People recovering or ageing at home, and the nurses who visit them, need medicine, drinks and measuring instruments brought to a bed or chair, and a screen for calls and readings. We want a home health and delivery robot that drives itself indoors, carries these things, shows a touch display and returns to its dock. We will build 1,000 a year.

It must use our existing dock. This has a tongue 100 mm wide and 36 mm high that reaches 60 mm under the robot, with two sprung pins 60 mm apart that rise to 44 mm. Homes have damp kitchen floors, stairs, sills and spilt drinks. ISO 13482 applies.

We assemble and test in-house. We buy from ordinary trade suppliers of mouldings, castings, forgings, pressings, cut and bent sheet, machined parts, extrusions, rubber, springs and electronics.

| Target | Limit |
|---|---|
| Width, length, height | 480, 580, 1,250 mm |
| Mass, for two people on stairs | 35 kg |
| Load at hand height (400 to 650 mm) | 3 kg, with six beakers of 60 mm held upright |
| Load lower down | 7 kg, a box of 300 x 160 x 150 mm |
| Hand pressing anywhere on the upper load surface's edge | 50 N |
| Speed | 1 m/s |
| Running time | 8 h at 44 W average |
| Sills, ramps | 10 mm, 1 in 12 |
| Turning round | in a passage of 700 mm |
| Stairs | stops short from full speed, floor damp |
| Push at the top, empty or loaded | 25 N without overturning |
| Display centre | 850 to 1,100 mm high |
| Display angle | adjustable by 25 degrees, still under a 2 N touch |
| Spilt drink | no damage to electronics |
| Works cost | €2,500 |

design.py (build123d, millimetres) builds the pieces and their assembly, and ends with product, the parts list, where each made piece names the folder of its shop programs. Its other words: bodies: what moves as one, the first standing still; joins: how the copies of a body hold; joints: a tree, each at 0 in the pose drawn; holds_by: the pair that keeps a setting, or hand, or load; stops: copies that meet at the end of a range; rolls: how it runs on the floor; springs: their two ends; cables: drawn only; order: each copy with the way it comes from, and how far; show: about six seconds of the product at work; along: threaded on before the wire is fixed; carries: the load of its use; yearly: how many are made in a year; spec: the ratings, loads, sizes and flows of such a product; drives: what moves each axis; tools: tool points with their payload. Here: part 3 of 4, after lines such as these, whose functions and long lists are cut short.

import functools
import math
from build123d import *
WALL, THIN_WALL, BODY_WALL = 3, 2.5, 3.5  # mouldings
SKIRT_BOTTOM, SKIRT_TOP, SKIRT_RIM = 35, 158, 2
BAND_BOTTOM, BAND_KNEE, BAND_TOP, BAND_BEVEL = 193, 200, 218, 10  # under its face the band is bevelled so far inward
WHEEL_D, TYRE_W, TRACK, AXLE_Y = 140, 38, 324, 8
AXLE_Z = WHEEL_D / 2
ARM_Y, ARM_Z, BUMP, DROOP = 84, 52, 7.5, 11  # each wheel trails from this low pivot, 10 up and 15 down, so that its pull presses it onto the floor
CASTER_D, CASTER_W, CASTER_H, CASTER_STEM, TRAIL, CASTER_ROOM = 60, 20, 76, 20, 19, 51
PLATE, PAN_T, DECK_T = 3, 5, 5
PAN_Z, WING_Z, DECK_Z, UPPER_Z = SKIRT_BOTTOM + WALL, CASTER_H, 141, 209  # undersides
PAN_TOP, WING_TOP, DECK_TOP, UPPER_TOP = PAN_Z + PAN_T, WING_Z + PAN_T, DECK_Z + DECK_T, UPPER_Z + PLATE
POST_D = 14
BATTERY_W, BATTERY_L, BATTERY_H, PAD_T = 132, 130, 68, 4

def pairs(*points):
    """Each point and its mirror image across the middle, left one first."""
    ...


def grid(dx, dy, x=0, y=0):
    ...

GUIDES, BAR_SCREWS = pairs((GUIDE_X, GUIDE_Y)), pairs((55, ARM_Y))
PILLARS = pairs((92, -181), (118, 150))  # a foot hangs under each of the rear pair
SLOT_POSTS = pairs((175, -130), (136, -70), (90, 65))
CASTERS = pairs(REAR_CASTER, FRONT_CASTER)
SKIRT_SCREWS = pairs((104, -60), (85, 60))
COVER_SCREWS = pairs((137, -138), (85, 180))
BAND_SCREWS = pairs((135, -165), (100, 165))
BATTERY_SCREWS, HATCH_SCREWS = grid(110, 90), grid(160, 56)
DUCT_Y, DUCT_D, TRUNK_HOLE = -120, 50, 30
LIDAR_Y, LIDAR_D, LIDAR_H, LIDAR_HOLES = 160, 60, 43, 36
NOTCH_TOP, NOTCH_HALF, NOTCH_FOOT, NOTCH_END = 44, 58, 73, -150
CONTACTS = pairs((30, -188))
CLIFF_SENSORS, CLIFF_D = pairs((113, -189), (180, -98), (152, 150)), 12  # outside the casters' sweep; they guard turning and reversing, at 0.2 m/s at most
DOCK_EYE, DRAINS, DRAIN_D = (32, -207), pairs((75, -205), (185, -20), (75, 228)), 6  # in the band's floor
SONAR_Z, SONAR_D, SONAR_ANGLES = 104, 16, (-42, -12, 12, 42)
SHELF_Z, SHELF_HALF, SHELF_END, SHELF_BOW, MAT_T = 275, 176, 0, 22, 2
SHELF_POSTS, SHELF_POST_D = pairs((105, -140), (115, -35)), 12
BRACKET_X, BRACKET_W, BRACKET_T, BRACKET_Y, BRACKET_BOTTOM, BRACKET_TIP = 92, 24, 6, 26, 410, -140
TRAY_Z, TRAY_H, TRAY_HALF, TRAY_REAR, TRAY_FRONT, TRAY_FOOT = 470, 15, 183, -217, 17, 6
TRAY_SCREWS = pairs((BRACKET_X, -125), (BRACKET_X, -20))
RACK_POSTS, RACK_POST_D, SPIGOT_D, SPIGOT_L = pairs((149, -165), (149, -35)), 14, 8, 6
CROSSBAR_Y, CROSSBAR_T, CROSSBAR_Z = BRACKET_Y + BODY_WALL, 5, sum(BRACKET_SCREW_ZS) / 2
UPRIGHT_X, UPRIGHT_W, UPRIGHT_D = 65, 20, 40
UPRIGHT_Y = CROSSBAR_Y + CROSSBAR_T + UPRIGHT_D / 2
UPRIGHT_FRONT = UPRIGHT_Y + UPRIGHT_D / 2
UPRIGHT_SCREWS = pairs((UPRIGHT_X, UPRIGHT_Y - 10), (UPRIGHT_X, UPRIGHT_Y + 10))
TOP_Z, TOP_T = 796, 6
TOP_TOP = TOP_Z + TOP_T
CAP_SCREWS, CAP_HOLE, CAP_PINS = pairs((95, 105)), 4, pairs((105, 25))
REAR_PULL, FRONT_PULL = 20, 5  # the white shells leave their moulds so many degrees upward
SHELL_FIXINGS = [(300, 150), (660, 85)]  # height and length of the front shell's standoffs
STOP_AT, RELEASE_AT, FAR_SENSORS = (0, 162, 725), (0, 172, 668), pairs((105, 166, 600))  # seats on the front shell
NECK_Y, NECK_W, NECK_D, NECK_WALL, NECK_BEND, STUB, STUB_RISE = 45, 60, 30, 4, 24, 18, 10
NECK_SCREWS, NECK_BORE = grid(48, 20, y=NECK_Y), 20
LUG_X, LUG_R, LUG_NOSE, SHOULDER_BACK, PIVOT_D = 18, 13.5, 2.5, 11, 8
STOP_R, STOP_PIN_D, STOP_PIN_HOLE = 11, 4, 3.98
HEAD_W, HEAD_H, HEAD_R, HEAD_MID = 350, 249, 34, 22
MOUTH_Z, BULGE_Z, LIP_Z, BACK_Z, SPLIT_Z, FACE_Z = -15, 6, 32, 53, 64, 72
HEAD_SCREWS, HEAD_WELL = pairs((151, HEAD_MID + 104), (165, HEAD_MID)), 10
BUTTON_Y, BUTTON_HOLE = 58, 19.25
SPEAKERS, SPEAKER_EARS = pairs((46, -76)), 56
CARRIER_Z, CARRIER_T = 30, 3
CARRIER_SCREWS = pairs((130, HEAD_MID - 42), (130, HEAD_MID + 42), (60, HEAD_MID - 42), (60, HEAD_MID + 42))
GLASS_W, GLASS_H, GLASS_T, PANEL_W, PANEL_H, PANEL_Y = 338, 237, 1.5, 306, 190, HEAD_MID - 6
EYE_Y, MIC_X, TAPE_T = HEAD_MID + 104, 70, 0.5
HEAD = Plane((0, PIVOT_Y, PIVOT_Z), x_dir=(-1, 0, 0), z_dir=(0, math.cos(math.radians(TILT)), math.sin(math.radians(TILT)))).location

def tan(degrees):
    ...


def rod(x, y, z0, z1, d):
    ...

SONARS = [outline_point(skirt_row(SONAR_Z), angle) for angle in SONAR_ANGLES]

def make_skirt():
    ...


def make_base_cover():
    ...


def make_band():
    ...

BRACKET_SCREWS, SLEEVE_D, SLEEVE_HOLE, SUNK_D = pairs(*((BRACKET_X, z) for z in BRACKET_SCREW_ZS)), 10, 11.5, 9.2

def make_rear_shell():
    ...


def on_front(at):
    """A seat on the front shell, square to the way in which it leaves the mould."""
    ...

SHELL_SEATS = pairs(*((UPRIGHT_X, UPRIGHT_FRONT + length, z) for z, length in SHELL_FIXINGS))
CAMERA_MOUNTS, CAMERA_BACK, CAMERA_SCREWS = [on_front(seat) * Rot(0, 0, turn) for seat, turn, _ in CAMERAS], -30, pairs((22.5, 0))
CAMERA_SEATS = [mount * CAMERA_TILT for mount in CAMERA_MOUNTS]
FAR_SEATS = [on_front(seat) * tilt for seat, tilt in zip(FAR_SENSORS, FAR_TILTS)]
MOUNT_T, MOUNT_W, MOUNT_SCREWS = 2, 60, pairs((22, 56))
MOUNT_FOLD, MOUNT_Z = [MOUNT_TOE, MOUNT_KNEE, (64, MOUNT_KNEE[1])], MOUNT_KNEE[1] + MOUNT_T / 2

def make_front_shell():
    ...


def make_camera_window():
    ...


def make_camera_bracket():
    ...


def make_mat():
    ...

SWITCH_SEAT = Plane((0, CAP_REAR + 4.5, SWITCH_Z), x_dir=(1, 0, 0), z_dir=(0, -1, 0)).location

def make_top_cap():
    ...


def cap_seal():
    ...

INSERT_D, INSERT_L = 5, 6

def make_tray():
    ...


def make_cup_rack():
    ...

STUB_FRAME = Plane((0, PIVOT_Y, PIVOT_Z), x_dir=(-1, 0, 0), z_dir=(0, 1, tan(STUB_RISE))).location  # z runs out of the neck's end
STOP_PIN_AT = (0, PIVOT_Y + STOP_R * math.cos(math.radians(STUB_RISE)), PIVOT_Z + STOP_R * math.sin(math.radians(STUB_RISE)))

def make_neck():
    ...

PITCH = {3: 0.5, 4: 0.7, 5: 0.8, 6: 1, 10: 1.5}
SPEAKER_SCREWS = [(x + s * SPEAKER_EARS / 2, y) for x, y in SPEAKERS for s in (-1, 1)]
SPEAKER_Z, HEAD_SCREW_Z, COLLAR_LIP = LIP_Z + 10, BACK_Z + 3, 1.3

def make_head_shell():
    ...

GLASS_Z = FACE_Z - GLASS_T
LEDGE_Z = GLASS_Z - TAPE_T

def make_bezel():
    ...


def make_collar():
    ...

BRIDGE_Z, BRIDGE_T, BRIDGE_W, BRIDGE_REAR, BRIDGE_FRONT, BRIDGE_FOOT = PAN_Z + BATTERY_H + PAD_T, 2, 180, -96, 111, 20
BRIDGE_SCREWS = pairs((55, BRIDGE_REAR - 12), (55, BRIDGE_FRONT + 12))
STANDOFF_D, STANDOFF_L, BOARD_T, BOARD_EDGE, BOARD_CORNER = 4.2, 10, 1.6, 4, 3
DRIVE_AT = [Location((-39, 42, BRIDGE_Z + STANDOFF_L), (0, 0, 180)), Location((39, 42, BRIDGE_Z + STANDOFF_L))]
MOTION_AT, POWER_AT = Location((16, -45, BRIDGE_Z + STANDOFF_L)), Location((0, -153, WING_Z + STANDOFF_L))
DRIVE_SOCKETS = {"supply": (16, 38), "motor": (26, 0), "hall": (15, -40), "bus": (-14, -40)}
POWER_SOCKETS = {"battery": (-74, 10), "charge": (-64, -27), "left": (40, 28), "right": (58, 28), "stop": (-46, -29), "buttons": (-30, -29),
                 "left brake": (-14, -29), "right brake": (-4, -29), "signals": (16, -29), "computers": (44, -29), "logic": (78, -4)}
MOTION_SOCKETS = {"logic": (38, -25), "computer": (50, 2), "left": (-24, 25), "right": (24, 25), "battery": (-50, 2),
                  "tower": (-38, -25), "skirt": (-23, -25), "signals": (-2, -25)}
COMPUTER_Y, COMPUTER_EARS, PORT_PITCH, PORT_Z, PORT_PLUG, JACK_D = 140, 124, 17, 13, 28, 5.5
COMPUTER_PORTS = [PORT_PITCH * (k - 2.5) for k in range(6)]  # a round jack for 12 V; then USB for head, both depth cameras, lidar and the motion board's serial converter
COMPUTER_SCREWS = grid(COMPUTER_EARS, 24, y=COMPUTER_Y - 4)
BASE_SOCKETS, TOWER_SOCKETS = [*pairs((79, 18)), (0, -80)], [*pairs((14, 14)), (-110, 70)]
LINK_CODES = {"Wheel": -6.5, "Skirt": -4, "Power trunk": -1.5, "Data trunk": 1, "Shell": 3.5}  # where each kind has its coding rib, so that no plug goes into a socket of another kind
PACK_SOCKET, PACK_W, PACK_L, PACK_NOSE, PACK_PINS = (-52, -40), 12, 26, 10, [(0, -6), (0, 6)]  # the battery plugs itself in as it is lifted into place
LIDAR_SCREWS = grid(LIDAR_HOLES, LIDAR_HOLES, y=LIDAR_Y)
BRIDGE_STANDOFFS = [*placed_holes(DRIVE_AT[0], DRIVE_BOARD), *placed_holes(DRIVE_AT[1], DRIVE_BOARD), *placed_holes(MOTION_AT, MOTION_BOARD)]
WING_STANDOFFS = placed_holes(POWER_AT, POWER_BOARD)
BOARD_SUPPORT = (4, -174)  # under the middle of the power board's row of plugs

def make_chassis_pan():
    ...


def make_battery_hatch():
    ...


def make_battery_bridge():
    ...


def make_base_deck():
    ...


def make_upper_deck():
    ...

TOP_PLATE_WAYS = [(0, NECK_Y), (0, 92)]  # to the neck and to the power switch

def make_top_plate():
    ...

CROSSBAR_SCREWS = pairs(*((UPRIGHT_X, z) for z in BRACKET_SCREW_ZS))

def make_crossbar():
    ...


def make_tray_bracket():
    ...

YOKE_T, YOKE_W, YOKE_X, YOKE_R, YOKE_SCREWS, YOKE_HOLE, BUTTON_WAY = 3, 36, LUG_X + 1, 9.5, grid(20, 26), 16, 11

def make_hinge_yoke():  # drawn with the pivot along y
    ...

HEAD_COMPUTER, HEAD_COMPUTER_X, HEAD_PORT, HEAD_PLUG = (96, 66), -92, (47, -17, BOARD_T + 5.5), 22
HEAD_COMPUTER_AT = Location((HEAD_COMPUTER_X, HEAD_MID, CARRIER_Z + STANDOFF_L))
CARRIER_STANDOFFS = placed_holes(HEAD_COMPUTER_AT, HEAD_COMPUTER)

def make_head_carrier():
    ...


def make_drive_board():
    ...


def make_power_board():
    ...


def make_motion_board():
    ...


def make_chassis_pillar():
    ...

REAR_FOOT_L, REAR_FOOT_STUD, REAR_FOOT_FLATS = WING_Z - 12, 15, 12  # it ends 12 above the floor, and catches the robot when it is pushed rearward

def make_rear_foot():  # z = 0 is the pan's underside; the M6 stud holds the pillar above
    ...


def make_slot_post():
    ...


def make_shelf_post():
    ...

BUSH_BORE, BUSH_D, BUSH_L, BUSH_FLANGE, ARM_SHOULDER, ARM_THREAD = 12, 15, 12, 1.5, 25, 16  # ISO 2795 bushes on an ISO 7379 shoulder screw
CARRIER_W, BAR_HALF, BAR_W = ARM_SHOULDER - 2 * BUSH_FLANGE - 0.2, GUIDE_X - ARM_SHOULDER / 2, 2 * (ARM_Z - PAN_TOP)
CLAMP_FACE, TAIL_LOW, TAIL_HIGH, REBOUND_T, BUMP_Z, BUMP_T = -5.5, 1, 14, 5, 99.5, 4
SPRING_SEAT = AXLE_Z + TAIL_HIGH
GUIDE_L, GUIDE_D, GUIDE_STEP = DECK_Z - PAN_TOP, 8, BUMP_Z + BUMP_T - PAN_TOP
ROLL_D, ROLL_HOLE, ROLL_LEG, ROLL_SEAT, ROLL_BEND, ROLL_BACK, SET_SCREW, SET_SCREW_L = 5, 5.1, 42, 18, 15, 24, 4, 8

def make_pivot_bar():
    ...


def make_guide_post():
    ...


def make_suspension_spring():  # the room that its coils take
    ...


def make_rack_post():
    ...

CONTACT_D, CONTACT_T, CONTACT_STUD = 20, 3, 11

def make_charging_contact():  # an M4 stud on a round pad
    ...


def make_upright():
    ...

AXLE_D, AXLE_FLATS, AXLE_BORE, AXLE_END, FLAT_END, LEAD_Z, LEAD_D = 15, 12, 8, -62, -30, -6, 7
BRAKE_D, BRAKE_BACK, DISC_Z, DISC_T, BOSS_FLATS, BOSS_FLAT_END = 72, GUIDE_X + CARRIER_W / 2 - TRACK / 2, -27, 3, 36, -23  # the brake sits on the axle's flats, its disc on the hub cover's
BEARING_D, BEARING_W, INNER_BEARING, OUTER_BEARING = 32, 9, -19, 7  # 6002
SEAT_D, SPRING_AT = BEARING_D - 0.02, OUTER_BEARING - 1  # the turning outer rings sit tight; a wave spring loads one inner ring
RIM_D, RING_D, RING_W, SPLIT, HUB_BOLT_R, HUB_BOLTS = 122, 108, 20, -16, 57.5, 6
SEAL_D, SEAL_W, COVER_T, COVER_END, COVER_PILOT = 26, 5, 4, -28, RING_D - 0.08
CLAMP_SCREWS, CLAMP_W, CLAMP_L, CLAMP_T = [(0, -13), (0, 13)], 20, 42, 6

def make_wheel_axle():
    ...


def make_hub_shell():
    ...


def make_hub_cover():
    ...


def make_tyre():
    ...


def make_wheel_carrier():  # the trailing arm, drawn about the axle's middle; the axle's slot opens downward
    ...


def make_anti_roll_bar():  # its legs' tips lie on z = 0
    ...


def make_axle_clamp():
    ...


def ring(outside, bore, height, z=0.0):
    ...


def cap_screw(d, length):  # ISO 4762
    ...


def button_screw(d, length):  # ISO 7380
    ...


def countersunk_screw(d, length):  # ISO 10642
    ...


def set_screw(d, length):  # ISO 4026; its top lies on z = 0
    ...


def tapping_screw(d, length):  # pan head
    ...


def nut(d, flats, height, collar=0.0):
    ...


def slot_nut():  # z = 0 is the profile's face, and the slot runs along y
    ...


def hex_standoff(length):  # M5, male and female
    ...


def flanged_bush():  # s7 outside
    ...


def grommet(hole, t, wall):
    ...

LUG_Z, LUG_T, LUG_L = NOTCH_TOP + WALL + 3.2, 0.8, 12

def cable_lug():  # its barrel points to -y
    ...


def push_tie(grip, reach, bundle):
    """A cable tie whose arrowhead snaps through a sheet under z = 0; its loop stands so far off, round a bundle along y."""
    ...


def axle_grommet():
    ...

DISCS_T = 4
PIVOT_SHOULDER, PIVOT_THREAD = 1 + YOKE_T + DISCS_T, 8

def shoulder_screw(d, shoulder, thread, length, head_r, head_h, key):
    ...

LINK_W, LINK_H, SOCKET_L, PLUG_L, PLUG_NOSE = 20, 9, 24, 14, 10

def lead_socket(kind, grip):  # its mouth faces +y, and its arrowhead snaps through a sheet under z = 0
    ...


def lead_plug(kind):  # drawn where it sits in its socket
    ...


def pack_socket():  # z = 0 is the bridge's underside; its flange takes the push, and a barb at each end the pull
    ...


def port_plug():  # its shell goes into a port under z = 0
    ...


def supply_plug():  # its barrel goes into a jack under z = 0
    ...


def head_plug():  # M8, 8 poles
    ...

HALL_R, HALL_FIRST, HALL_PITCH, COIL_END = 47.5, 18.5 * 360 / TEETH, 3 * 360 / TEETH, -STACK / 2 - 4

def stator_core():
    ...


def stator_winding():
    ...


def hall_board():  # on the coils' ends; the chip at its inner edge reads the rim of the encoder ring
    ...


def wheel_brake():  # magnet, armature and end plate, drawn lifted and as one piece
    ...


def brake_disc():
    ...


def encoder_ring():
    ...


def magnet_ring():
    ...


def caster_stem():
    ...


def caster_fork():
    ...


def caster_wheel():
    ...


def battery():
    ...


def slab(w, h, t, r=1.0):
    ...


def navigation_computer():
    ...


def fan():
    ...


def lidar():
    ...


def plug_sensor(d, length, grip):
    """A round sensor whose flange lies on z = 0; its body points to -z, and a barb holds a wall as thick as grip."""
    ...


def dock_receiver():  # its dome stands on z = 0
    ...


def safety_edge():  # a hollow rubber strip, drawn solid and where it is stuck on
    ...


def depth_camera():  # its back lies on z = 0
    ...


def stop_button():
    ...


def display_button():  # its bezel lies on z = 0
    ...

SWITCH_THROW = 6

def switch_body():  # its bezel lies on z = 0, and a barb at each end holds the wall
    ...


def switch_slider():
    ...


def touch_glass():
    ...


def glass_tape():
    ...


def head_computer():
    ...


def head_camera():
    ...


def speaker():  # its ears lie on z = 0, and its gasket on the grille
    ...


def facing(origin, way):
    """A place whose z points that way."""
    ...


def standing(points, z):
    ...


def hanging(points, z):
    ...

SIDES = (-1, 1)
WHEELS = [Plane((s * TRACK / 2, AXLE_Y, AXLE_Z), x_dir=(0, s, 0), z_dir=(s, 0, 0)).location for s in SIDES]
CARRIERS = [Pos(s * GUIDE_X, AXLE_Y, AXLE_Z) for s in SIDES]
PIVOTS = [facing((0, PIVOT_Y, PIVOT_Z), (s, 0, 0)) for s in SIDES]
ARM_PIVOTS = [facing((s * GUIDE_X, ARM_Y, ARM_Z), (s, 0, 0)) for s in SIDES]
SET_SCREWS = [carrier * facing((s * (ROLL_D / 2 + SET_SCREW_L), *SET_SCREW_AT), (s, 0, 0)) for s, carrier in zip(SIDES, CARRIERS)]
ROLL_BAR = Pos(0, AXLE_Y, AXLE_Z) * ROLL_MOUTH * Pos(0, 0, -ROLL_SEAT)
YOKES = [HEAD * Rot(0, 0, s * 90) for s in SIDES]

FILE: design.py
*WHEEL_LINKS, SKIRT_LINK = [Pos(x, y, BRIDGE_Z) * Rot(0, 0, turn) * Rot(180, 0, 0) for (x, y), turn in zip(BASE_SOCKETS, (0, 0, -90))]
POWER_LINK, DATA_LINK, SHELL_LINK = [Pos(x, y, UPPER_TOP) * Rot(0, 0, turn) for (x, y), turn in zip(TOWER_SOCKETS, (180, 180, 0))]
HEAD_PLUG_AT = HEAD * HEAD_COMPUTER_AT * facing(HEAD_PORT, (1, 0, 0))
REARWARD = lambda x, y, z: Plane((x, y, z), x_dir=(1, 0, 0), z_dir=(0, -1, 0)).location
FORWARD = lambda x, y, z: Plane((x, y, z), x_dir=(-1, 0, 0), z_dir=(0, 1, 0)).location
PORTS = [REARWARD(x, COMPUTER_Y - 31, UPPER_TOP + PORT_Z) for x in COMPUTER_PORTS]
UNDER_LEDGE, WASHER_T = LEDGE_Z - THIN_WALL, 0.5

if __name__ == "__main__":
    m3x6, m3x8, m3x10 = (button_screw(3, length) for length in (6, 8, 10))
    m4x10, m4x12, m5x10 = button_screw(4, 10), button_screw(4, 12), button_screw(5, 10)
    m5x16, m6x12, sunk_m4x12, tapping, long_tapping = cap_screw(5, 16), cap_screw(6, 12), countersunk_screw(4, 12), tapping_screw(2.9, 9.5), tapping_screw(3.5, 13)
    washer = ring(7, 3.2, WASHER_T)
    every = lambda places, piece: [place * piece for place in places]
    both = lambda places: [wheel * place for wheel in WHEELS for place in places]
    in_head = lambda places: [HEAD * place for place in places]
    bearing_seats = both([Pos(0, 0, INNER_BEARING), Pos(0, 0, OUTER_BEARING)])
    board_standoffs = standing(WING_STANDOFFS, WING_Z) + standing(BRIDGE_STANDOFFS, BRIDGE_Z) + in_head(standing(CARRIER_STANDOFFS, CARRIER_Z))
    assembly = Compound(children=[
        make_chassis_pan(),  # Chassis pan-1
        Pos(0, 0, DECK_Z) * make_base_deck(),  # Base deck-1
        *every(standing(PILLARS, WING_TOP), make_chassis_pillar()),  # Chassis pillar
        *every(standing(PILLARS[:2], WING_Z), make_rear_foot()),  # Rear foot
        *every(hanging(PILLARS[2:], WING_Z) + standing(PILLARS, DECK_TOP), m6x12),  # Pillar screw
        *every(standing(GUIDES, PAN_TOP), make_guide_post()),  # Guide post
        *every(hanging(GUIDES, PAN_Z) + standing(GUIDES, DECK_TOP), m4x12),  # Guide screw, thread lock
        *every(standing(GUIDES, PAN_TOP), ring(18, GUIDE_D - 0.4, REBOUND_T)),  # Rebound buffer
        *every(standing(GUIDES, BUMP_Z), ring(POST_D, GUIDE_D - 0.4, BUMP_T)),  # Bump buffer
        *every(standing(GUIDES, SPRING_SEAT), make_suspension_spring()),  # Suspension spring
        Pos(0, ARM_Y, ARM_Z) * make_pivot_bar(),  # Pivot bar-1
        *every(hanging(BAR_SCREWS, PAN_Z), button_screw(6, 12)),  # Bar screw, thread lock
        *every(CARRIERS, make_wheel_carrier()),  # Wheel carrier
        *every([place * side * Pos(0, 0, CARRIER_W / 2) for place in ARM_PIVOTS for side in (Rot(180, 0, 0), Rot(0, 0, 0))], flanged_bush()),  # Pivot bush
        *every([place * Pos(0, 0, ARM_SHOULDER / 2) for place in ARM_PIVOTS], shoulder_screw(BUSH_BORE, ARM_SHOULDER, 10, ARM_THREAD, 9, 9, 6)),  # Arm screw
        ROLL_BAR * make_anti_roll_bar(),  # Anti-roll bar-1
        *every(SET_SCREWS, set_screw(SET_SCREW, SET_SCREW_L)),  # Set screw, thread lock
        *every([c * Pos(0, 0, -AXLE_FLATS / 2 - CLAMP_T) for c in CARRIERS], make_axle_clamp()),  # Axle clamp
        *every([c * p for c in CARRIERS for p in hanging(CLAMP_SCREWS, -AXLE_FLATS / 2 - CLAMP_T)], m5x16),  # Clamp screw, thread lock
        *every(WHEELS, make_wheel_axle()),  # Wheel axle
        *every(both([Pos(0, 0, AXLE_END)]), axle_grommet()),  # Axle grommet
        *every(both([facing((0, 0, LEAD_Z), (0, 1, 0))]), ring(LEAD_D + 0.2, LEAD_D - 1.2, 6, AXLE_BORE / 2)),  # Lead sleeve
        *every(WHEELS, stator_core()),  # Motor stator
        *every(WHEELS, stator_winding()),  # Motor winding
        *every(WHEELS, hall_board()),  # Hall and encoder board
        *every(WHEELS, magnet_ring()),  # Motor rotor
        *every(WHEELS, encoder_ring()),  # Encoder ring
        *every(bearing_seats, ring(20.4, AXLE_D, BEARING_W)),  # Wheel bearing inner ring
        *every(bearing_seats, ring(BEARING_D, 20.6, BEARING_W)),  # Wheel bearing outer ring
        *every(WHEELS, ring(20, AXLE_D + 0.2, 1, SPRING_AT)),  # Bearing wave spring
        *every(WHEELS, ring(SEAL_D + 0.2, AXLE_D, SEAL_W, COVER_END)),  # Shaft seal
        *every(WHEELS, make_hub_shell()),  # Hub shell
        *every(WHEELS, make_hub_cover()),  # Hub cover
        *every(both([Rot(0, 0, 360 * k / HUB_BOLTS) * hanging([(HUB_BOLT_R, 0)], SPLIT - COVER_T)[0] for k in range(HUB_BOLTS)]), m3x10),  # Hub screw, thread lock
        *every(WHEELS, make_tyre()),  # Tyre
        *every(WHEELS, wheel_brake()),  # Wheel brake
        *every(WHEELS, brake_disc()),  # Brake disc
        *every(standing(CASTERS, 0), caster_stem()),  # Caster stem
        *every(standing(CASTERS, 0), caster_fork()),  # Caster fork
        *every([facing((x, y - TRAIL, CASTER_D / 2), (1, 0, 0)) for x, y in CASTERS], caster_wheel()),  # Caster wheel
        *every(standing(CASTERS, WING_TOP), nut(10, 16, 8.4, 3)),  # Caster nut
        Pos(0, 0, PAN_Z - PLATE) * make_battery_hatch(),  # Battery hatch-1
        *every(hanging(HATCH_SCREWS, PAN_Z - PLATE), m3x8),  # Hatch screw, thread lock
        Pos(0, 0, PAN_Z) * battery(),  # Battery-1
        *every(hanging(BATTERY_SCREWS, PAN_Z - PLATE), m4x10),  # Battery screw
        Pos(0, 0, BRIDGE_Z - PAD_T) * slab(80, 110, PAD_T, 5),  # Battery pad-1
        make_battery_bridge(),  # Battery bridge-1
        Pos(*PACK_SOCKET, BRIDGE_Z) * pack_socket(),  # Battery socket-1
        *every(WHEEL_LINKS, lead_socket("Wheel", BRIDGE_T)),  # Wheel socket
        *every(WHEEL_LINKS, lead_plug("Wheel")),  # Wheel plug
        SKIRT_LINK * lead_socket("Skirt", BRIDGE_T),  # Skirt socket-1
        SKIRT_LINK * lead_plug("Skirt"),  # Skirt plug-1
        POWER_LINK * lead_socket("Power trunk", PLATE),  # Power trunk socket-1
        POWER_LINK * lead_plug("Power trunk"),  # Power trunk plug-1
        DATA_LINK * lead_socket("Data trunk", PLATE),  # Data trunk socket-1
        DATA_LINK * lead_plug("Data trunk"),  # Data trunk plug-1
        SHELL_LINK * lead_socket("Shell", PLATE),  # Shell socket-1
        SHELL_LINK * lead_plug("Shell"),  # Shell plug-1
        *every(standing(BRIDGE_SCREWS, WING_TOP + BRIDGE_T), m3x6),  # Bridge screw
        *every(board_standoffs, ring(STANDOFF_D, 3, STANDOFF_L)),  # Board standoff
        *every([place * Pos(0, 0, STANDOFF_L + BOARD_T) for place in board_standoffs], m3x6),  # Board screw
        Pos(*BOARD_SUPPORT, WING_TOP) * slab(10, 10, STANDOFF_L - PAN_T, 2),  # Board support-1
        POWER_AT * make_power_board(),  # Power board-1
        *every(DRIVE_AT, make_drive_board()),  # Drive board
        MOTION_AT * make_motion_board(),  # Motion board-1
        Pos(0, COMPUTER_Y, UPPER_TOP) * navigation_computer(),  # Navigation computer-1
        Pos(0, COMPUTER_Y, UPPER_TOP + 24) * fan(),  # Computer fan-1
        *every(standing(COMPUTER_SCREWS, UPPER_TOP + 2), m3x6),  # Computer screw
        PORTS[0] * supply_plug(),  # Supply plug-1
        *every(PORTS[1:5], port_plug()),  # Computer plug
        PORTS[5] * port_plug(),  # Serial converter plug-1
        Pos(0, LIDAR_Y, DECK_TOP) * lidar(),  # Lidar-1
        *every(hanging(LIDAR_SCREWS, DECK_Z), m3x10),  # Lidar screw
        Pos(0, DUCT_Y, DECK_Z) * grommet(TRUNK_HOLE, DECK_T, 3),  # Deck grommet-1
        Pos(0, DUCT_Y, UPPER_Z) * grommet(TRUNK_HOLE, PLATE, 3),  # Trunk grommet-1
        *every(standing(SLOT_POSTS, DECK_TOP), make_slot_post()),  # Slot post
        *every(hanging(SLOT_POSTS, DECK_Z) + standing(SLOT_POSTS, UPPER_TOP), m6x12),  # Post screw
        make_skirt(),  # Skirt-1
        *every(hanging(SKIRT_SCREWS, SKIRT_BOTTOM), washer),  # Skirt washer
        *every(hanging(SKIRT_SCREWS, SKIRT_BOTTOM - WASHER_T), m3x8),  # Skirt screw
        *every(standing(CONTACTS, NOTCH_TOP), make_charging_contact()),  # Charging contact

        *every(standing(CONTACTS, NOTCH_TOP + WALL) + standing(CONTACTS, LUG_Z + LUG_T), nut(4, 7, 3.2)),  # Contact nut
        *every(standing(CONTACTS, LUG_Z), cable_lug()),  # Contact lug
        *every(hanging(CLIFF_SENSORS, SKIRT_BOTTOM), plug_sensor(CLIFF_D, 16, WALL + 0.1)),  # Cliff sensor
        *every([place.location * Pos(0, 0, 0.5) for place in SONARS], plug_sensor(SONAR_D, 14, WALL + 0.9)),  # Ultrasonic sensor
        safety_edge(),  # Safety edge-1
        make_base_cover(),  # Base cover-1
        *every(standing(COVER_SCREWS, DECK_TOP + THIN_WALL), washer),  # Cover washer
        *every(standing(COVER_SCREWS, DECK_TOP + THIN_WALL + WASHER_T), m3x8),  # Cover screw
        make_band(),  # Band-1
        hanging([DOCK_EYE], BAND_BOTTOM)[0] * dock_receiver(),  # Dock receiver-1
        *every(standing(BAND_SCREWS, UPPER_TOP), tapping),  # Band screw
        Pos(0, 0, UPPER_Z) * make_upper_deck(),  # Upper deck-1
        *every(standing(SHELF_POSTS, UPPER_TOP), make_shelf_post()),  # Shelf post
        *every(hanging(SHELF_POSTS, UPPER_Z), m4x10),  # Shelf post screw
        *every(standing(pairs((UPRIGHT_X, UPRIGHT_Y)), UPPER_TOP), make_upright()),  # Upright
        *every(hanging(UPRIGHT_SCREWS, UPPER_Z) + standing(UPRIGHT_SCREWS, TOP_TOP), m5x16),  # Upright screw
        *every([REARWARD(x, CROSSBAR_Y + CROSSBAR_T, z) for x, z in CROSSBAR_SCREWS] + [FORWARD(x, UPRIGHT_FRONT, z) for x, _, z in SHELL_SEATS], slot_nut()),  # Slot nut
        FORWARD(0, CROSSBAR_Y, CROSSBAR_Z) * make_crossbar(),  # Crossbar-1
        *every([REARWARD(x, CROSSBAR_Y, z) for x, z in CROSSBAR_SCREWS], m5x10),  # Crossbar screw
        FORWARD(0, CROSSBAR_Y + CROSSBAR_T, CROSSBAR_Z) * push_tie(CROSSBAR_T, UPRIGHT_D / 2, 18.6),  # Trunk tie-1
        *every([FORWARD(x, UPRIGHT_FRONT, z) for x, _, z in SHELL_SEATS[:2]], hex_standoff(SHELL_FIXINGS[0][1])),  # Lower shell standoff
        *every([FORWARD(x, UPRIGHT_FRONT, z) for x, _, z in SHELL_SEATS[2:]], hex_standoff(SHELL_FIXINGS[1][1])),  # Upper shell standoff
        Pos(0, 0, TOP_Z) * make_top_plate(),  # Top plate-1
        *every(standing(TOP_PLATE_WAYS, TOP_Z), grommet(NECK_BORE, TOP_T, 2)),  # Top grommet
        make_top_cap(),  # Top cap-1
        *every(hanging(CAP_SCREWS, TOP_Z), long_tapping),  # Cap screw
        cap_seal(),  # Cap seal-1
        *every(standing(CAP_PINS, TOP_TOP + WALL), button_screw(4, 20)),  # Cap and shell screw
        SWITCH_SEAT * switch_body(),  # Power switch-1
        SWITCH_SEAT * Pos(-SWITCH_THROW / 2, 0) * switch_slider(),  # Power switch slider-1
        make_rear_shell(),  # Rear shell-1
        *every(standing(SHELF_POSTS, SHELF_Z - 0.12), sunk_m4x12),  # Shelf screw
        Pos(0, 0, SHELF_Z) * make_mat(),  # Mat-1
        make_front_shell(),  # Front shell-1
        *every([FORWARD(x, y + BODY_WALL, z) for x, y, z in SHELL_SEATS], m5x10),  # Shell screw
        *every(CAMERA_SEATS, make_camera_window()),  # Camera window
        *every([seat * Pos(0, 0, CAMERA_BACK) for seat in CAMERA_SEATS], depth_camera()),  # Depth camera
        *every(CAMERA_MOUNTS, make_camera_bracket()),  # Camera bracket
        *every([seat * place for seat in CAMERA_SEATS for place in hanging(CAMERA_SCREWS, CAMERA_BACK - MOUNT_T)], m3x6),  # Depth camera screw
        *every([mount * place for mount in CAMERA_MOUNTS for place in hanging(MOUNT_SCREWS, MOUNT_Z - MOUNT_T)], tapping),  # Camera screw
        *every(FAR_SEATS, plug_sensor(CLIFF_D, 16, BODY_WALL + 0.1)),  # Far cliff sensor
        on_front(RELEASE_AT) * display_button(),  # Brake release button-1
        on_front(RELEASE_AT) * Pos(0, 0, -BODY_WALL - 3) * nut(19, 22, 3),  # Release button nut-1
        on_front(STOP_AT) * stop_button(),  # Emergency stop button-1
        on_front(STOP_AT) * Pos(0, 0, -BODY_WALL - 5) * nut(22, 27, 5),  # Stop button nut-1
        *every([REARWARD(x, CROSSBAR_Y, z) for x, z in BRACKET_SCREWS], ring(SLEEVE_D, 5.3, BODY_WALL)),  # Bracket sleeve
        *every([Pos(s * BRACKET_X, 0, 0) for s in SIDES], make_tray_bracket()),  # Tray bracket
        *every([REARWARD(x, BRACKET_Y - BRACKET_T, z) for x, z in BRACKET_SCREWS], button_screw(5, 16)),  # Bracket screw
        make_tray(),  # Tray-1
        *every(hanging(TRAY_SCREWS, TRAY_Z - TRAY_FOOT), ring(INSERT_D, 4, INSERT_L, -INSERT_L)),  # Tray insert
        *every(hanging(TRAY_SCREWS, TRAY_Z - TRAY_FOOT - BRACKET_T), m4x12),  # Tray screw
        *every(standing(RACK_POSTS, TRAY_Z + WALL), make_rack_post()),  # Rack post
        *every(hanging(RACK_POSTS, TRAY_Z), m4x12),  # Rack screw
        make_cup_rack(),  # Cup rack-1
        make_neck(),  # Neck-1
        *every(hanging(NECK_SCREWS, TOP_Z), m5x16),  # Neck screw
        *every([facing(Vector(STOP_PIN_AT) + (s * NECK_BORE / 2, 0, 0), (s, 0, 0)) for s in SIDES], rod(0, 0, 0, 12, STOP_PIN_D)),  # Tilt stop pin
        *every(PIVOTS, ring(16, PIVOT_D + 0.2, 1, LUG_X)),  # Friction washer
        *every(PIVOTS, ring(16, PIVOT_D + 0.2, DISCS_T, YOKE_X + YOKE_T)),  # Disc spring
        *every([place * Pos(0, 0, LUG_X + PIVOT_SHOULDER) for place in PIVOTS], shoulder_screw(PIVOT_D, PIVOT_SHOULDER, 6, PIVOT_THREAD, 6.5, 3.5, 4)),  # Pivot screw
        *every(YOKES, make_hinge_yoke()),  # Hinge yoke
        HEAD * make_collar(),  # Collar-1
        HEAD * make_head_shell(),  # Head shell-1
        HEAD * Pos(0, 0, CARRIER_Z) * make_head_carrier(),  # Head carrier-1
        *every(in_head(standing(CARRIER_SCREWS, CARRIER_Z + CARRIER_T)), tapping),  # Carrier screw
        *every(in_head(standing(YOKE_SCREWS, CARRIER_Z + CARRIER_T)), washer),  # Yoke washer
        *every(in_head(standing(YOKE_SCREWS, CARRIER_Z + CARRIER_T + WASHER_T)), m3x8),  # Yoke screw, thread lock
        HEAD * Pos(0, 0, CARRIER_Z) * grommet(YOKE_HOLE, CARRIER_T, 1.5),  # Yoke grommet-1
        HEAD * Pos(0, BUTTON_Y, CARRIER_Z) * grommet(BUTTON_WAY, CARRIER_T, 1.2),  # Carrier grommet-1
        HEAD * HEAD_COMPUTER_AT * head_computer(),  # Head computer-1
        HEAD_PLUG_AT * head_plug(),  # Head plug-1
        *every(in_head(standing(SPEAKERS, SPEAKER_Z)), speaker()),  # Speaker
        *every(in_head(standing(SPEAKER_SCREWS, SPEAKER_Z + 2)), tapping),  # Speaker screw
        HEAD * hanging([(0, BUTTON_Y)], BULGE_Z)[0] * display_button(),  # Display button-1
        HEAD * Pos(0, BUTTON_Y, BULGE_Z + THIN_WALL) * nut(19, 22, 3),  # Display button nut-1
        *every(in_head(standing(pairs((95, HEAD_MID + 95)), BACK_Z + THIN_WALL)), slab(45, 12, 1)),  # Antenna
        HEAD * make_bezel(),  # Bezel-1
        HEAD * Pos(0, HEAD_MID, LEDGE_Z) * glass_tape(),  # Glass tape-1
        HEAD * Pos(0, HEAD_MID, GLASS_Z) * touch_glass(),  # Touch glass-1
        HEAD * Pos(0, PANEL_Y, GLASS_Z - 6) * slab(PANEL_W, PANEL_H, 6),  # Display panel-1
        HEAD * Pos(0, EYE_Y, UNDER_LEDGE) * head_camera(),  # Head camera-1
        *every(in_head(standing(pairs((MIC_X, EYE_Y)), UNDER_LEDGE - BOARD_T)), slab(20, 10, BOARD_T)),  # Microphone
        *every(in_head(hanging(HEAD_SCREWS, HEAD_SCREW_Z)), tapping),  # Head screw
    ])


# ---------------------------------------------------------------- the product
def copies(name, *numbers):
    return [f"{name}-{n}" for n in numbers]


def span(name, first, last):
    return copies(name, *range(first, last + 1))


def made(name, material, finish, **more):
    return {name: {"folder": name.lower().replace(" ", "_").replace("-", "_"), "material": material, "finish": finish, **more}}


def unit(name, finish, grams, material="plastic", **more):
    return {"bought": name, "finish": finish, "material": material, "grams": grams, **more}


def thread(male, d, start, end, pitch=None):
    return {"male": male, "d": d, "pitch": pitch or PITCH[d], "from": list(start), "to": list(end)}


def put(names, way=None, travel=None, **more):
    return {"put": [names] if isinstance(names, str) else names, **({"from": list(way), "travel": travel} if way else {}), **more}


def group(name, *steps):
    return {"group": name, "steps": list(steps)}


def at(place, x=0.0, y=0.0, z=0.0):
    return tuple((place * Pos(x, y, z)).position)


def cable(d, *points, finish="black rubber"):
    """Through the points in turn; a body's name before a point holds for it and those after it."""
    body, way = "frame", []
    for point in points:
        if isinstance(point, str):
            body = point
        else:
            way.append((body, Vector(point)))
    legs = [(q - p).normalized() for (_, p), (_, q) in zip(way, way[1:])]
    lengths = [(q - p).length for (_, p), (_, q) in zip(way, way[1:])]
    headings = [legs[0], *((a / m + b / n).normalized() for a, b, m, n in zip(legs, legs[1:], lengths, lengths[1:])), legs[-1]]
    return {"d": d, "finish": finish, "through": [[b, [round(v, 2) for v in p], [round(v, 3) for v in h]] for (b, p), h in zip(way, headings)]}


TOP, BOTTOM, FRONT, REAR = (0, 0, 1), (0, 0, -1), (0, 1, 0), (0, -1, 0)
FACE = tuple(Vector(at(HEAD, z=1)) - Vector(at(HEAD)))
BACK = tuple(-v for v in FACE)
OUT_OF_FRONT = tuple(Vector(0, 1, tan(FRONT_PULL)).normalized())
INTO_FRONT = tuple(-v for v in OUT_OF_FRONT)
HANDS = ((1, "left", -1), (2, "right", 1))
CORNERS = ("rear left", "rear right", "front left", "front right")
BLACK, WHITE, SILVER = "#1c1c1e plastic", "#f4f4f6 plastic", "#85878c paint"
MOTOR = "frameless outer-rotor brushless motor 24 V 100 W, 3 N m, 27 slots and 30 poles"
CASTER = "swivel caster 60 x 20 with M10 stem, 40 kg"
DISPLAY = "13.3 inch touch display 12 V 6 W"
SWITCH = "oval snap-in slide switch 30 V 1 A with detent"
BRAKE = "spring-applied brake 24 V, 3.2 N m, 16 W to lift and 1.5 W held"
RANGER = "time-of-flight cliff sensor 5 V, RS485, 0.02 to 2 m"
PLUG = BOARD_T + 7  # where a lead leaves its plug
WHEEL_LOOP = [(90, -50, 100), (87, -64, 74), (75, -47, 54), (71, -32, 55)]  # a wheel lead's slack for the arm's travel, between battery and arm
LINKS = [("Wheel", 1), ("Wheel", 2), ("Skirt", 1), ("Power trunk", 1), ("Data trunk", 1), ("Shell", 1)]
SOCKETS, PLUGS = ([f"{kind} {half}-{n}" for kind, n in LINKS] for half in ("socket", "plug"))
LINK_COLOURS = {"Wheel": "black plastic", "Skirt": "grey plastic", "Power trunk": "red plastic", "Data trunk": "blue plastic", "Shell": "white plastic"}


def way_of(place, x=0, y=0, z=0):
    return tuple(Vector(at(place, x, y, z)) - Vector(at(place)))


def arm_steps(k, hand, s):
    out, inward = (s, 0, 0), (-s, 0, 0)
    return [
        group(f"{hand} arm", put(f"Wheel carrier-{k}"), put(f"Pivot bush-{2 * k - 1}", inward, 15), put(f"Pivot bush-{2 * k}", out, 15)),
        put(f"Rebound buffer-{k}", TOP, 40), put(f"@{hand} arm", TOP, 60), put(f"Arm screw-{k}", out, 45),
        group(f"{hand} guide", put(f"Guide post-{k}"), put(f"Bump buffer-{k}", BOTTOM, 55)), put(f"@{hand} guide", TOP, 60),
    ]


def wheel_steps(k, hand, s):
    out, inward, a, b = (s, 0, 0), (-s, 0, 0), 2 * k - 1, 2 * k
    rings = lambda n: [f"Wheel bearing inner ring-{n}", f"Wheel bearing outer ring-{n}"]
    return [
        group(f"{hand} hub", put(f"Hub shell-{k}"), put(f"Motor rotor-{k}", inward, 35), put(rings(b), inward, 40), put(f"Tyre-{k}", out, 45)),
        group(f"{hand} cover", put(f"Hub cover-{k}"), put(rings(a), out, 15), put(f"Shaft seal-{k}", inward, 10), put(f"Encoder ring-{k}", out, 10)),
        group(f"{hand} wheel", put(f"Wheel axle-{k}"), put(f"Lead sleeve-{k}", TOP, 10), put([f"Motor stator-{k}", f"Motor winding-{k}"], out, 35), put(f"Hall and encoder board-{k}", inward, 60),
              put(f"Bearing wave spring-{k}", out, 15), put(f"@{hand} hub", out, 45), put(f"@{hand} cover", inward, 55), put(span("Hub screw, thread lock", 6 * k - 5, 6 * k), inward, 15),
              put([f"Wheel brake-{k}", f"Brake disc-{k}"], inward, 45), put(f"Axle grommet-{k}", inward, 10)),
        put(f"@{hand} wheel", BOTTOM, 120), put(f"Axle clamp-{k}", BOTTOM, 35), put(copies("Clamp screw, thread lock", a, b), BOTTOM, 35),
    ]


def plug_in(name, link, *moves):
    """The moves lead from the socket's mouth to the outside."""
    return put(name, path=[[(PLUG_NOSE + 2) * v for v in way_of(link, y=1)], *moves])


def plug_end(place, out=0):
    return at(place, 0, SOCKET_L / 2 + PLUG_L + out, LINK_H / 2)


def socket_end(place, out=0):
    return at(place, 0, -SOCKET_L / 2 - out, LINK_H / 2)


def port(n, out=0):
    return at(PORTS[n], z=PORT_PLUG + out)


def motor_cables(k, hand, s):
    """From the wheel to its plug, and from the socket to the drive board and the brake's switch."""
    board, wheel, link, carrier = DRIVE_AT[k - 1], WHEELS[k - 1], WHEEL_LINKS[k - 1], f"{hand} carrier"
    header = lambda out: at(board, DRIVE_SOCKETS["motor"][0] + 22 + out, 0, BOARD_T + 4.5)
    loop = [(s * x, y, z) for x, y, z in WHEEL_LOOP]
    out_of_axle = lambda dx, dz: (at(wheel, dx, 0, LEAD_Z - 12), at(wheel, dx, 1.8, LEAD_Z - 1.8 + dz), at(wheel, dx, 7, LEAD_Z + dz), at(wheel, dx, 13, LEAD_Z + dz))
    return [
        cable(6, plug_end(link), plug_end(link, 3), *loop, carrier, at(wheel, z=AXLE_END - 4), at(wheel, z=AXLE_END + 8), at(wheel, z=LEAD_Z - 10)),
        cable(2.5, carrier, at(wheel, 0, BRAKE_D / 2 - 6, BRAKE_BACK), at(wheel, 0, BRAKE_D / 2 - 7, BRAKE_BACK - 14), (s * 92, AXLE_Y, 86), (s * 89, AXLE_Y - 2, AXLE_Z + 2)),
        cable(4, socket_end(link), (s * 81, 48, 105.5), (s * 97, 62, 109), (s * 110, 54, 120), (s * 101, 43, 126), header(0), header(-12)),
        cable(2.5, socket_end(link), (s * 82, 42, 105), (s * 96, 42 - s * 4, 108), (s * 99, 42 - s * 22, 124), (s * 82, 42 - s * 36, 134), drive(k, "hall", 8), drive(k, "hall")),
        cable(2.5, socket_end(link), (s * 82, 40, 104), (s * 94, 34, 106), (s * 94, 0, 116), (s * 88, -60, 120), (s * 60, -130, 120), (s * 20, -172, 113), power(f"{hand} brake", 8), power(f"{hand} brake")),
        *(cable(1.7, carrier, *out_of_axle(dx, dz), at(wheel, 2 * dx, 23, LEAD_Z - 1), at(wheel, 4 * dx, 30.5, -10.3), at(wheel, 5 * dx, 37, -11), finish=f"{colour} rubber")
          for dx, dz, colour in ((-1.5, 0, "yellow"), (0, 1.3, "blue"), (1.5, 0, "green"))),
        cable(2, carrier, *out_of_axle(0, -1), at(wheel, 13, 18, LEAD_Z - 1), at(wheel, 25, 2, -8.5), at(wheel, 28.5, -12, -10), at(wheel, 29, -19, COIL_END + 0.6)),
    ]


def power(name, dz=0):
    return at(POWER_AT, *POWER_SOCKETS[name], PLUG + dz)


def motion(name, dz=0):
    return at(MOTION_AT, *MOTION_SOCKETS[name], PLUG + dz)


def drive(k, name, dz=0):
    return at(DRIVE_AT[k - 1], *DRIVE_SOCKETS[name], PLUG + dz)


def trunk_foot(s):
    """Where the base's leads gather into the power trunk (-1) and the data trunk."""
    return (4 * s, DUCT_Y, 132)


def trunk(s, link, colour):
    """Up the duct and forward under the shelf, to its plug."""
    return cable(7, *((4 * s, DUCT_Y, z) for z in (132, 150, 200, 216)), (6 * s, DUCT_Y + 22, 238), (12 * s, -62, 229), plug_end(link, 16), plug_end(link), finish=f"{colour} rubber")


def riser(x, dy):
    """Up through the tie between the uprights."""
    return [(x, UPRIGHT_Y - dy, z) for z in (285, 340, CROSSBAR_Z - 8, CROSSBAR_Z + 8)]


def over_cliff(n, up=0):
    return (*CLIFF_SENSORS[n], SKIRT_BOTTOM + 16 + up)


def in_display(x, y, z):
    return at(HEAD, x, y, z)


def head_port(x, y):
    return at(HEAD * HEAD_COMPUTER_AT, x, y, BOARD_T + 1.5)


def camera_port(k):
    """Into the end of a depth camera."""
    return [at(CAMERA_SEATS[k], x, 0, CAMERA_BACK + up) for x, up in ((-62, 2), (-45, 10))]


def behind_sonar(k, depth=13.5):
    return at(SONARS[k].location, z=-depth)


SKIRT_FORK, NOSE_FORK, SHELL_FORK, DECK_FORK, HEAD_FORK = (-160, -80, 68), (-188, 70, 92), (-100, 132, 300), (-38, 34, 228), riser(-2, 3)[0]  # where those harnesses branch
NECK_WAY = [(0, NECK_Y, 770), (0, NECK_Y, 805), (0, NECK_Y, 880), (0, NECK_Y, 907), at(STUB_FRAME, z=-STUB), at(STUB_FRAME, z=-4)]

product = {
    "name": "Home health and delivery robot",
    "yearly": 1000,
    "pieces": {
        **made("Chassis pan", "mild steel S235", "black paint"), **made("Base deck", "mild steel S235", "black paint"),
        **made("Battery hatch", "mild steel S235", "black paint"),
        **made("Upper deck", "mild steel S235", "black paint"), **made("Battery bridge", "aluminium 5052-H32", "aluminium"),
        **made("Top plate", "aluminium 5052-H32", "aluminium"), **made("Crossbar", "mild steel S235", "zinc steel"),
        **made("Pivot bar", "mild steel S235", "zinc steel"), **made("Camera bracket", "aluminium 5052-H32", "aluminium"),
        **made("Axle clamp", "mild steel S235", "zinc steel"), **made("Tray bracket", "stainless steel 304", "stainless steel"),
        **made("Hinge yoke", "stainless steel 304", "stainless steel"), **made("Head carrier", "aluminium 5052-H32", "aluminium"),
        **made("Rear foot", "free-cutting steel 11SMnPb30", "zinc steel", threads=[thread(True, 6, (0, 0, REAR_FOOT_STUD), (0, 0, 2))]),
        **made("Chassis pillar", "free-cutting steel 11SMnPb30", "zinc steel"), **made("Slot post", "free-cutting steel 11SMnPb30", "blackened steel"),
        **made("Shelf post", "aluminium 6061-T6", "aluminium"), **made("Guide post", "stainless steel 303", "stainless steel"),
        **made("Rack post", "ABS", WHITE), **made("Upright", "aluminium 6063-T6", "aluminium"),
        **made("Charging contact", "brass C360", "nickel", threads=[thread(True, 4, (0, 0, CONTACT_STUD), (0, 0, 2))]),
        **made("Suspension spring", "spring steel", "steel"), **made("Anti-roll bar", "spring steel", "steel"), **made("Wheel carrier", "aluminium 6061-T6", "aluminium"),
        # The three castings are heat-treated to T6 before they are machined; their grade is named without the temper
        **made("Wheel axle", "steel C45", "blackened steel"), **made("Hub shell", "aluminium A356", "aluminium"),
        **made("Hub cover", "aluminium A356", "aluminium"), **made("Tyre", "rubber NR", "black rubber"),
        **made("Skirt", "ABS", BLACK), **made("Base cover", "ABS", BLACK), **made("Band", "ABS", BLACK), **made("Top cap", "ABS", BLACK),
        **made("Rear shell", "ABS", WHITE), **made("Front shell", "ABS", WHITE), **made("Cup rack", "ABS", WHITE),
        **made("Tray", "ABS", "#ff7a00 plastic"), **made("Mat", "silicone", "#9a9a9c rubber"), **made("Camera window", "acrylic", "clear"),
        **made("Neck", "aluminium A356", SILVER), **made("Collar", "ABS", SILVER),
        **made("Head shell", "PC-ABS", BLACK), **made("Bezel", "PC-ABS", BLACK),
        **made("Drive board", "FR4", "green plastic"), **made("Power board", "FR4", "green plastic"), **made("Motion board", "FR4", "green plastic"),
        **{name: {"bought": size} for size, names in {
            "ISO4762 M6x12": ("Pillar screw", "Post screw"), "ISO4762 M5x16": ("Clamp screw, thread lock", "Upright screw", "Neck screw"),
            "ISO7380 M6x12": ("Bar screw, thread lock",), "ISO7380 M4x20": ("Cap and shell screw",), "ISO7380 M5x10": ("Crossbar screw", "Shell screw"), "ISO7380 M4x12": ("Rack screw", "Tray screw", "Guide screw, thread lock"),
            "ISO7380 M4x10": ("Battery screw", "Shelf post screw"), "ISO10642 M4x12": ("Shelf screw",), "ISO7089 M3": ("Skirt washer", "Cover washer", "Yoke washer"),
            "ISO7380 M3x10": ("Hub screw, thread lock", "Lidar screw"), "ISO4026 M4x8": ("Set screw, thread lock",), "ISO7380 M3x8": ("Skirt screw", "Cover screw", "Hatch screw, thread lock", "Yoke screw, thread lock"),
            "ISO7380 M3x6": ("Board screw", "Computer screw", "Bridge screw", "Depth camera screw"),
            "TAPPING 2.9x9.5": ("Band screw", "Camera screw", "Carrier screw", "Speaker screw"), "TAPPING 3.5x13": ("Cap screw",),
            "ISO7040 M10": ("Caster nut",), "ISO4032 M4": ("Contact nut",), "INSERT M4x6": ("Tray insert",), "STANDOFF M3x10": ("Board standoff",),
            "ISO2338 4x12": ("Tilt stop pin",), "BEARING 6002": ("Wheel bearing inner ring", "Wheel bearing outer ring")}.items() for name in names},
        "Bracket screw": {"bought": "ISO7380 M5x16", "finish": "stainless steel"},
        "Head screw": {"bought": "TAPPING 2.9x9.5", "finish": "blackened steel"},
        "Rebound buffer": unit("rubber buffer ring 7.6 x 18 x 5", "black rubber", 1.3, "rubber NBR"),
        "Bump buffer": unit("rubber buffer ring 7.6 x 14 x 4", "black rubber", 0.5, "rubber NBR"),
        "Pivot bush": unit("sintered bronze flanged bush 12 x 15 x 12", "bronze", 6, "sintered bronze"),
        "Arm screw": unit("shoulder screw ISO 7379 12 x 25, M10 x 16, with thread lock", "blackened steel", 46, "steel",
                          threads=[thread(True, 10, (0, 0, -ARM_SHOULDER), (0, 0, -ARM_SHOULDER - ARM_THREAD))]),
        "Wheel brake": unit(BRAKE, "zinc steel", 420, "steel"), "Brake disc": unit(BRAKE, "dark grey plastic", 14),
        "Axle grommet": unit("cable sealing grommet 8 x 6", "black rubber", 0.4, "rubber EPDM"),
        "Deck grommet": unit("cable grommet 30 x 24 for 5 mm", "black rubber", 3.5, "rubber EPDM"),
        "Trunk grommet": unit("cable grommet 30 x 24 for 3 mm", "black rubber", 3, "rubber EPDM"),
        "Top grommet": unit("cable grommet 20 x 16", "black rubber", 1.5, "rubber EPDM"),
        "Yoke grommet": unit("cable grommet 16 x 13 for 3 mm", "black rubber", 0.5, "rubber EPDM"),
        "Carrier grommet": unit("cable grommet 11 x 8.6 for 3 mm", "black rubber", 0.4, "rubber EPDM"),
        "Lead sleeve": unit("silicone cable sleeve 7.2 x 5.8", "white rubber", 0.1, "silicone"),
        **{f"{kind} socket": unit(f"keyed socket, coding {code}, 12 poles, 8.5 A, with a clip for a 6.6 hole in {sheet} mm sheet", LINK_COLOURS[kind], 5, "PA6")
           for kind, code, sheet in zip(LINK_CODES, "ABCDE", (BRIDGE_T, BRIDGE_T, PLATE, PLATE, PLATE))},
        **{f"{kind} plug": unit(f"keyed latching plug, coding {code}, 12 poles, 8.5 A", LINK_COLOURS[kind], 4, "PA6") for kind, code in zip(LINK_CODES, "ABCDE")},
        "Supply plug": unit("round DC plug 5.5 x 2.5, 5 A", "red plastic", 6),
        "Battery socket": unit("floating blind-mate socket, 2 poles of 30 A and 4 for data, snap-in for 2 mm sheet", "black plastic", 14, "PA6"),
        "Computer plug": unit("moulded plug of USB-A size", "black plastic", 7), "Head plug": unit("round plug M8, 8 poles, 1.5 A", "black plastic", 6),
        "Serial converter plug": unit("USB to 3.3 V serial converter in a moulded USB-A plug", "black plastic", 7),
        "Cap seal": unit("self-adhesive foam strip 2.6 x 3", "black rubber", 1.5, "foam"),  # squeezed by a third
        "Trunk tie": unit("releasable push-mount cable tie for a 6.6 hole in 5 mm sheet", "white plastic", 1.5, "PA6"),
        "Contact lug": unit("ring terminal M4 for 1.5 mm2", "nickel", 0.8, "copper"),
        "Glass tape": unit("double-sided foam tape 8 x 0.5", "black rubber", 2, "foam"),
        "Shaft seal": unit("shaft seal 15 x 26 x 5", "black rubber", 3, "rubber NBR"),
        "Bearing wave spring": unit("bearing preload wave spring washer 15.2 x 20", "steel", 1, "spring steel"),  # 1.6 high when free; drawn flat
        "Motor stator": unit(MOTOR, "steel", 440, "electrical steel M400-50A"), "Motor winding": unit(MOTOR, "copper", 210, "copper"),
        "Motor rotor": unit("magnet ring of the " + MOTOR, "steel", 230, "steel"),
        "Hall and encoder board": unit("Hall sensor and magnetic encoder board 5 V, 4096 counts", "green plastic", 4),
        "Encoder ring": unit("magnetic encoder ring 56 x 44 x 3", "dark grey plastic", 10),
        "Caster stem": unit(CASTER, "zinc steel", 48, "steel", threads=[thread(True, 10, (0, 0, CASTER_H + CASTER_STEM), (0, 0, CASTER_H + 1))]),
        "Caster fork": unit(CASTER, "blackened steel", 95, "steel"), "Caster wheel": unit(CASTER, "#2a2a2c plastic", 55, "polyurethane"),
        "Battery": unit("lithium-ion battery 25.2 V 15 Ah with protection board, thermistor and RS485 gauge", "blue plastic", 2700,
                        threads=[thread(False, 4, (x, y, 0), (x, y, 9)) for x, y in BATTERY_SCREWS]),
        "Battery pad": unit("self-adhesive foam pad 80 x 110 x 6", "black rubber", 5, "foam"),  # squeezed by a third
        "Board support": unit("self-adhesive bumper 10 x 10 x 5", "black rubber", 0.6, "polyurethane"),
        "Navigation computer": unit("navigation computer 12 V 12 W", "aluminium", 320, "aluminium"), "Computer fan": unit("navigation computer 12 V 12 W", "black plastic", 14),
        "Lidar": unit("lidar scanner 5 V 2 W, 25 m", "black plastic", 160, threads=[thread(False, 3, (x, y, 0), (x, y, 7)) for x, y in grid(LIDAR_HOLES, LIDAR_HOLES)]),
        "Cliff sensor": unit(RANGER + ", for a 3 mm wall", "black plastic", 5), "Far cliff sensor": unit(RANGER + ", for a 3.5 mm wall", "black plastic", 5),
        "Dock receiver": unit("infrared dock beacon receiver 5 V, RS485", "black plastic", 5), "Ultrasonic sensor": unit("ultrasonic sensor 5 V, RS485", "black plastic", 8),
        "Safety edge": unit("self-adhesive safety edge 18 x 12, with closed contacts that open at 20 N, 5 V", "black rubber", 75, "rubber EPDM"),
        "Depth camera": unit("depth camera 5 V 2 W, 87 x 58 degrees", "dark grey plastic", 75, threads=[thread(False, 3, (x, y, 0), (x, y, 5)) for x, y in CAMERA_SCREWS]),
        # The buttons, the lidar and the fan move inside themselves; each is drawn as one piece at rest
        "Emergency stop button": unit("emergency stop button 22 mm, latching, 2 closed contacts, 30 V 3 A", "red plastic", 45, threads=[thread(True, 22, (0, 0, -14), (0, 0, 0), 1.5)]),
        "Stop button nut": unit("panel nut M22 x 1.5", "black plastic", 3, threads=[thread(False, 22, (0, 0, 0), (0, 0, 5), 1.5)]),
        "Power switch": unit(SWITCH, "black plastic", 6), "Power switch slider": unit(SWITCH, "#606064 plastic", 1),
        "Slot nut": unit("slot nut M5 for a 6 mm slot, with spring ball", "zinc steel", 3, "steel", threads=[thread(False, 5, (0, 0, -0.4), (0, 0, -5.5))]),
        **{name: unit(f"hexagon standoff M5 x {length}, male and female", "aluminium", round(length * 0.23), "aluminium",
                      threads=[thread(True, 5, (0, 0, 0), (0, 0, -5)), thread(False, 5, (0, 0, length), (0, 0, length - 10))])
           for name, (_, length) in zip(("Lower shell standoff", "Upper shell standoff"), SHELL_FIXINGS)},
        "Bracket sleeve": unit("steel spacer 5.3 x 10 x 3.5", "zinc steel", 1.5, "steel"),
        "Friction washer": unit("friction washer 8.2 x 16 x 1", "bronze", 1.3, "phosphor bronze"),
        # Each stack is 6.3 high when free and presses with 450 N, which gives the hinge 1.7 N m against 0.8 of weight (1.25 to 1.9 over all tolerances); drawn as one ring
        "Disc spring": unit("six disc springs DIN 2093 B 16 x 8.2 x 0.6, in series", "blackened steel", 4.2, "spring steel"),
        "Pivot screw": unit("low-head shoulder screw 8 x 8, M6 x 8, with thread lock", "blackened steel", 8, "steel", threads=[thread(True, 6, (0, 0, -PIVOT_SHOULDER), (0, 0, -PIVOT_SHOULDER - PIVOT_THREAD))]),
        "Head computer": unit("display computer 12 V 6 W with amplifier and radio", "green plastic", 110),
        "Speaker": unit("speaker 4 ohm 3 W with gasket", "black plastic", 28), "Antenna": unit("self-adhesive film antenna 2.4 and 5 GHz", "black plastic", 1),
        **{name: unit("push button 19 mm, 30 V 2 A", "black plastic", 9, threads=[thread(True, 19, (0, 0, -10), (0, 0, 0), 1)]) for name in ("Display button", "Brake release button")},
        **{name: unit("panel nut M19 x 1", "zinc steel", 3, "steel", threads=[thread(False, 19, (0, 0, 0), (0, 0, 3), 1)]) for name in ("Display button nut", "Release button nut")},
        "Touch glass": unit(DISPLAY, "#0c0d10 glass", 295, "glass"), "Display panel": unit(DISPLAY, "aluminium", 330),
        "Head camera": unit("camera module 5 V", "black plastic", 4), "Microphone": unit("digital microphone board 3.3 V", "green plastic", 1),
    },
    "bodies": {
        "frame": ["Chassis pan-1"],
        **{f"{hand} carrier": [f"{name}-{k}" for name in ("Wheel carrier", "Axle clamp", "Wheel axle", "Set screw, thread lock", "Axle grommet", "Lead sleeve", "Bearing wave spring", "Motor stator", "Motor winding", "Hall and encoder board", "Wheel brake")]
           + [f"{name}-{n}" for name in ("Pivot bush", "Clamp screw, thread lock", "Wheel bearing inner ring") for n in (2 * k - 1, 2 * k)] for k, hand, _ in HANDS},
        **{f"{hand} wheel": [f"{name}-{k}" for name in ("Hub shell", "Hub cover", "Tyre", "Motor rotor", "Encoder ring", "Shaft seal", "Brake disc")]
           + span("Hub screw, thread lock", 6 * k - 5, 6 * k) + span("Wheel bearing outer ring", 2 * k - 1, 2 * k) for k, hand, _ in HANDS},
        **{f"{corner} fork": [f"Caster fork-{k}"] for k, corner in enumerate(CORNERS, 1)},
        **{f"{corner} roller": [f"Caster wheel-{k}"] for k, corner in enumerate(CORNERS, 1)},
        "slider": ["Power switch slider-1"],
        "head": [f"{name}-1" for name in ("Collar", "Head shell", "Head carrier", "Head computer", "Head plug", "Display button", "Display button nut", "Yoke grommet", "Carrier grommet",
                                          "Bezel", "Glass tape", "Touch glass", "Display panel", "Head camera")]
        + span("Hinge yoke", 1, 2) + span("Yoke washer", 1, 4) + span("Carrier screw", 1, 8) + span("Yoke screw, thread lock", 1, 4) + span("Speaker", 1, 2) + span("Speaker screw", 1, 4) + span("Antenna", 1, 2) + span("Microphone", 1, 2)
        + span("Head screw", 1, 4) + span("Board standoff", 17, 20) + span("Board screw", 17, 20),
    },

    "joins": [
        *([f"{a}-{k}", f"{b}-{k}", how] for k in (1, 2) for a, b, how in (
            ("Motor stator", "Wheel axle", "press"), ("Hall and encoder board", "Motor winding", "glue"), ("Axle grommet", "Wheel axle", "press"), ("Motor rotor", "Hub shell", "glue"),
            ("Tyre", "Hub shell", "glue"), ("Encoder ring", "Hub cover", "glue"), ("Shaft seal", "Hub cover", "press"), ("Lead sleeve", "Wheel axle", "press"))),
        *([f"Wheel bearing outer ring-{2 * k - 1}", f"Hub cover-{k}", "press"] for k in (1, 2)),
        *([f"Wheel bearing outer ring-{2 * k}", f"Hub shell-{k}", "press"] for k in (1, 2)),
        *([f"Pivot bush-{n}", f"Wheel carrier-{(n + 1) // 2}", "press"] for n in range(1, 5)),
        *([f"{name}-{n}", f"Guide post-{n}", "press"] for name in ("Rebound buffer", "Bump buffer") for n in (1, 2)),
        *([f"Board standoff-{n}", "Chassis pan-1" if n < 5 else "Battery bridge-1" if n < 17 else "Head carrier-1", "press"] for n in range(1, 21)),
        *([name, "Skirt-1", "snap"] for name in span("Cliff sensor", 1, 6) + span("Ultrasonic sensor", 1, 4)),
        *([name, "Front shell-1", "snap"] for name in span("Far cliff sensor", 1, 2)), ["Dock receiver-1", "Band-1", "snap"], ["Cap seal-1", "Top cap-1", "glue"],
        *([name, "Battery bridge-1", "snap"] for name in ["Battery socket-1", *SOCKETS[:3]]), *([name, "Upper deck-1", "snap"] for name in SOCKETS[3:]),
        *([plug, socket, "snap"] for plug, socket in zip(PLUGS, SOCKETS)),
        *([name, "Navigation computer-1", "press"] for name in ["Supply plug-1", *span("Computer plug", 1, 4), "Serial converter plug-1"]), ["Head plug-1", "Head computer-1", "press"],
        *([name, "Tray-1", "press"] for name in span("Tray insert", 1, 4)),  # knurled, and melted into their bosses
        *([name, "Cup rack-1", "glue"] for name in span("Rack post", 1, 4)),
        *([name, "Neck-1", "press"] for name in span("Tilt stop pin", 1, 2)),
        *([name, "Bezel-1", "glue"] for name in ["Glass tape-1", "Head camera-1", *span("Microphone", 1, 2)]),
        *([name, "Head shell-1", "glue"] for name in ["Collar-1", *span("Antenna", 1, 2)]),
        ["Deck grommet-1", "Base deck-1", "snap"], ["Trunk grommet-1", "Upper deck-1", "snap"], ["Battery pad-1", "Battery bridge-1", "glue"],
        *([name, "Top plate-1", "snap"] for name in span("Top grommet", 1, 2)), ["Yoke grommet-1", "Head carrier-1", "snap"], ["Carrier grommet-1", "Head carrier-1", "snap"],
        ["Trunk tie-1", "Crossbar-1", "snap"], ["Board support-1", "Chassis pan-1", "glue"], ["Safety edge-1", "Skirt-1", "glue"],
        ["Touch glass-1", "Glass tape-1", "glue"], ["Power switch-1", "Top cap-1", "snap"], *([name, "Front shell-1", "glue"] for name in span("Camera window", 1, 2)), ["Mat-1", "Rear shell-1", "rests"],
    ],
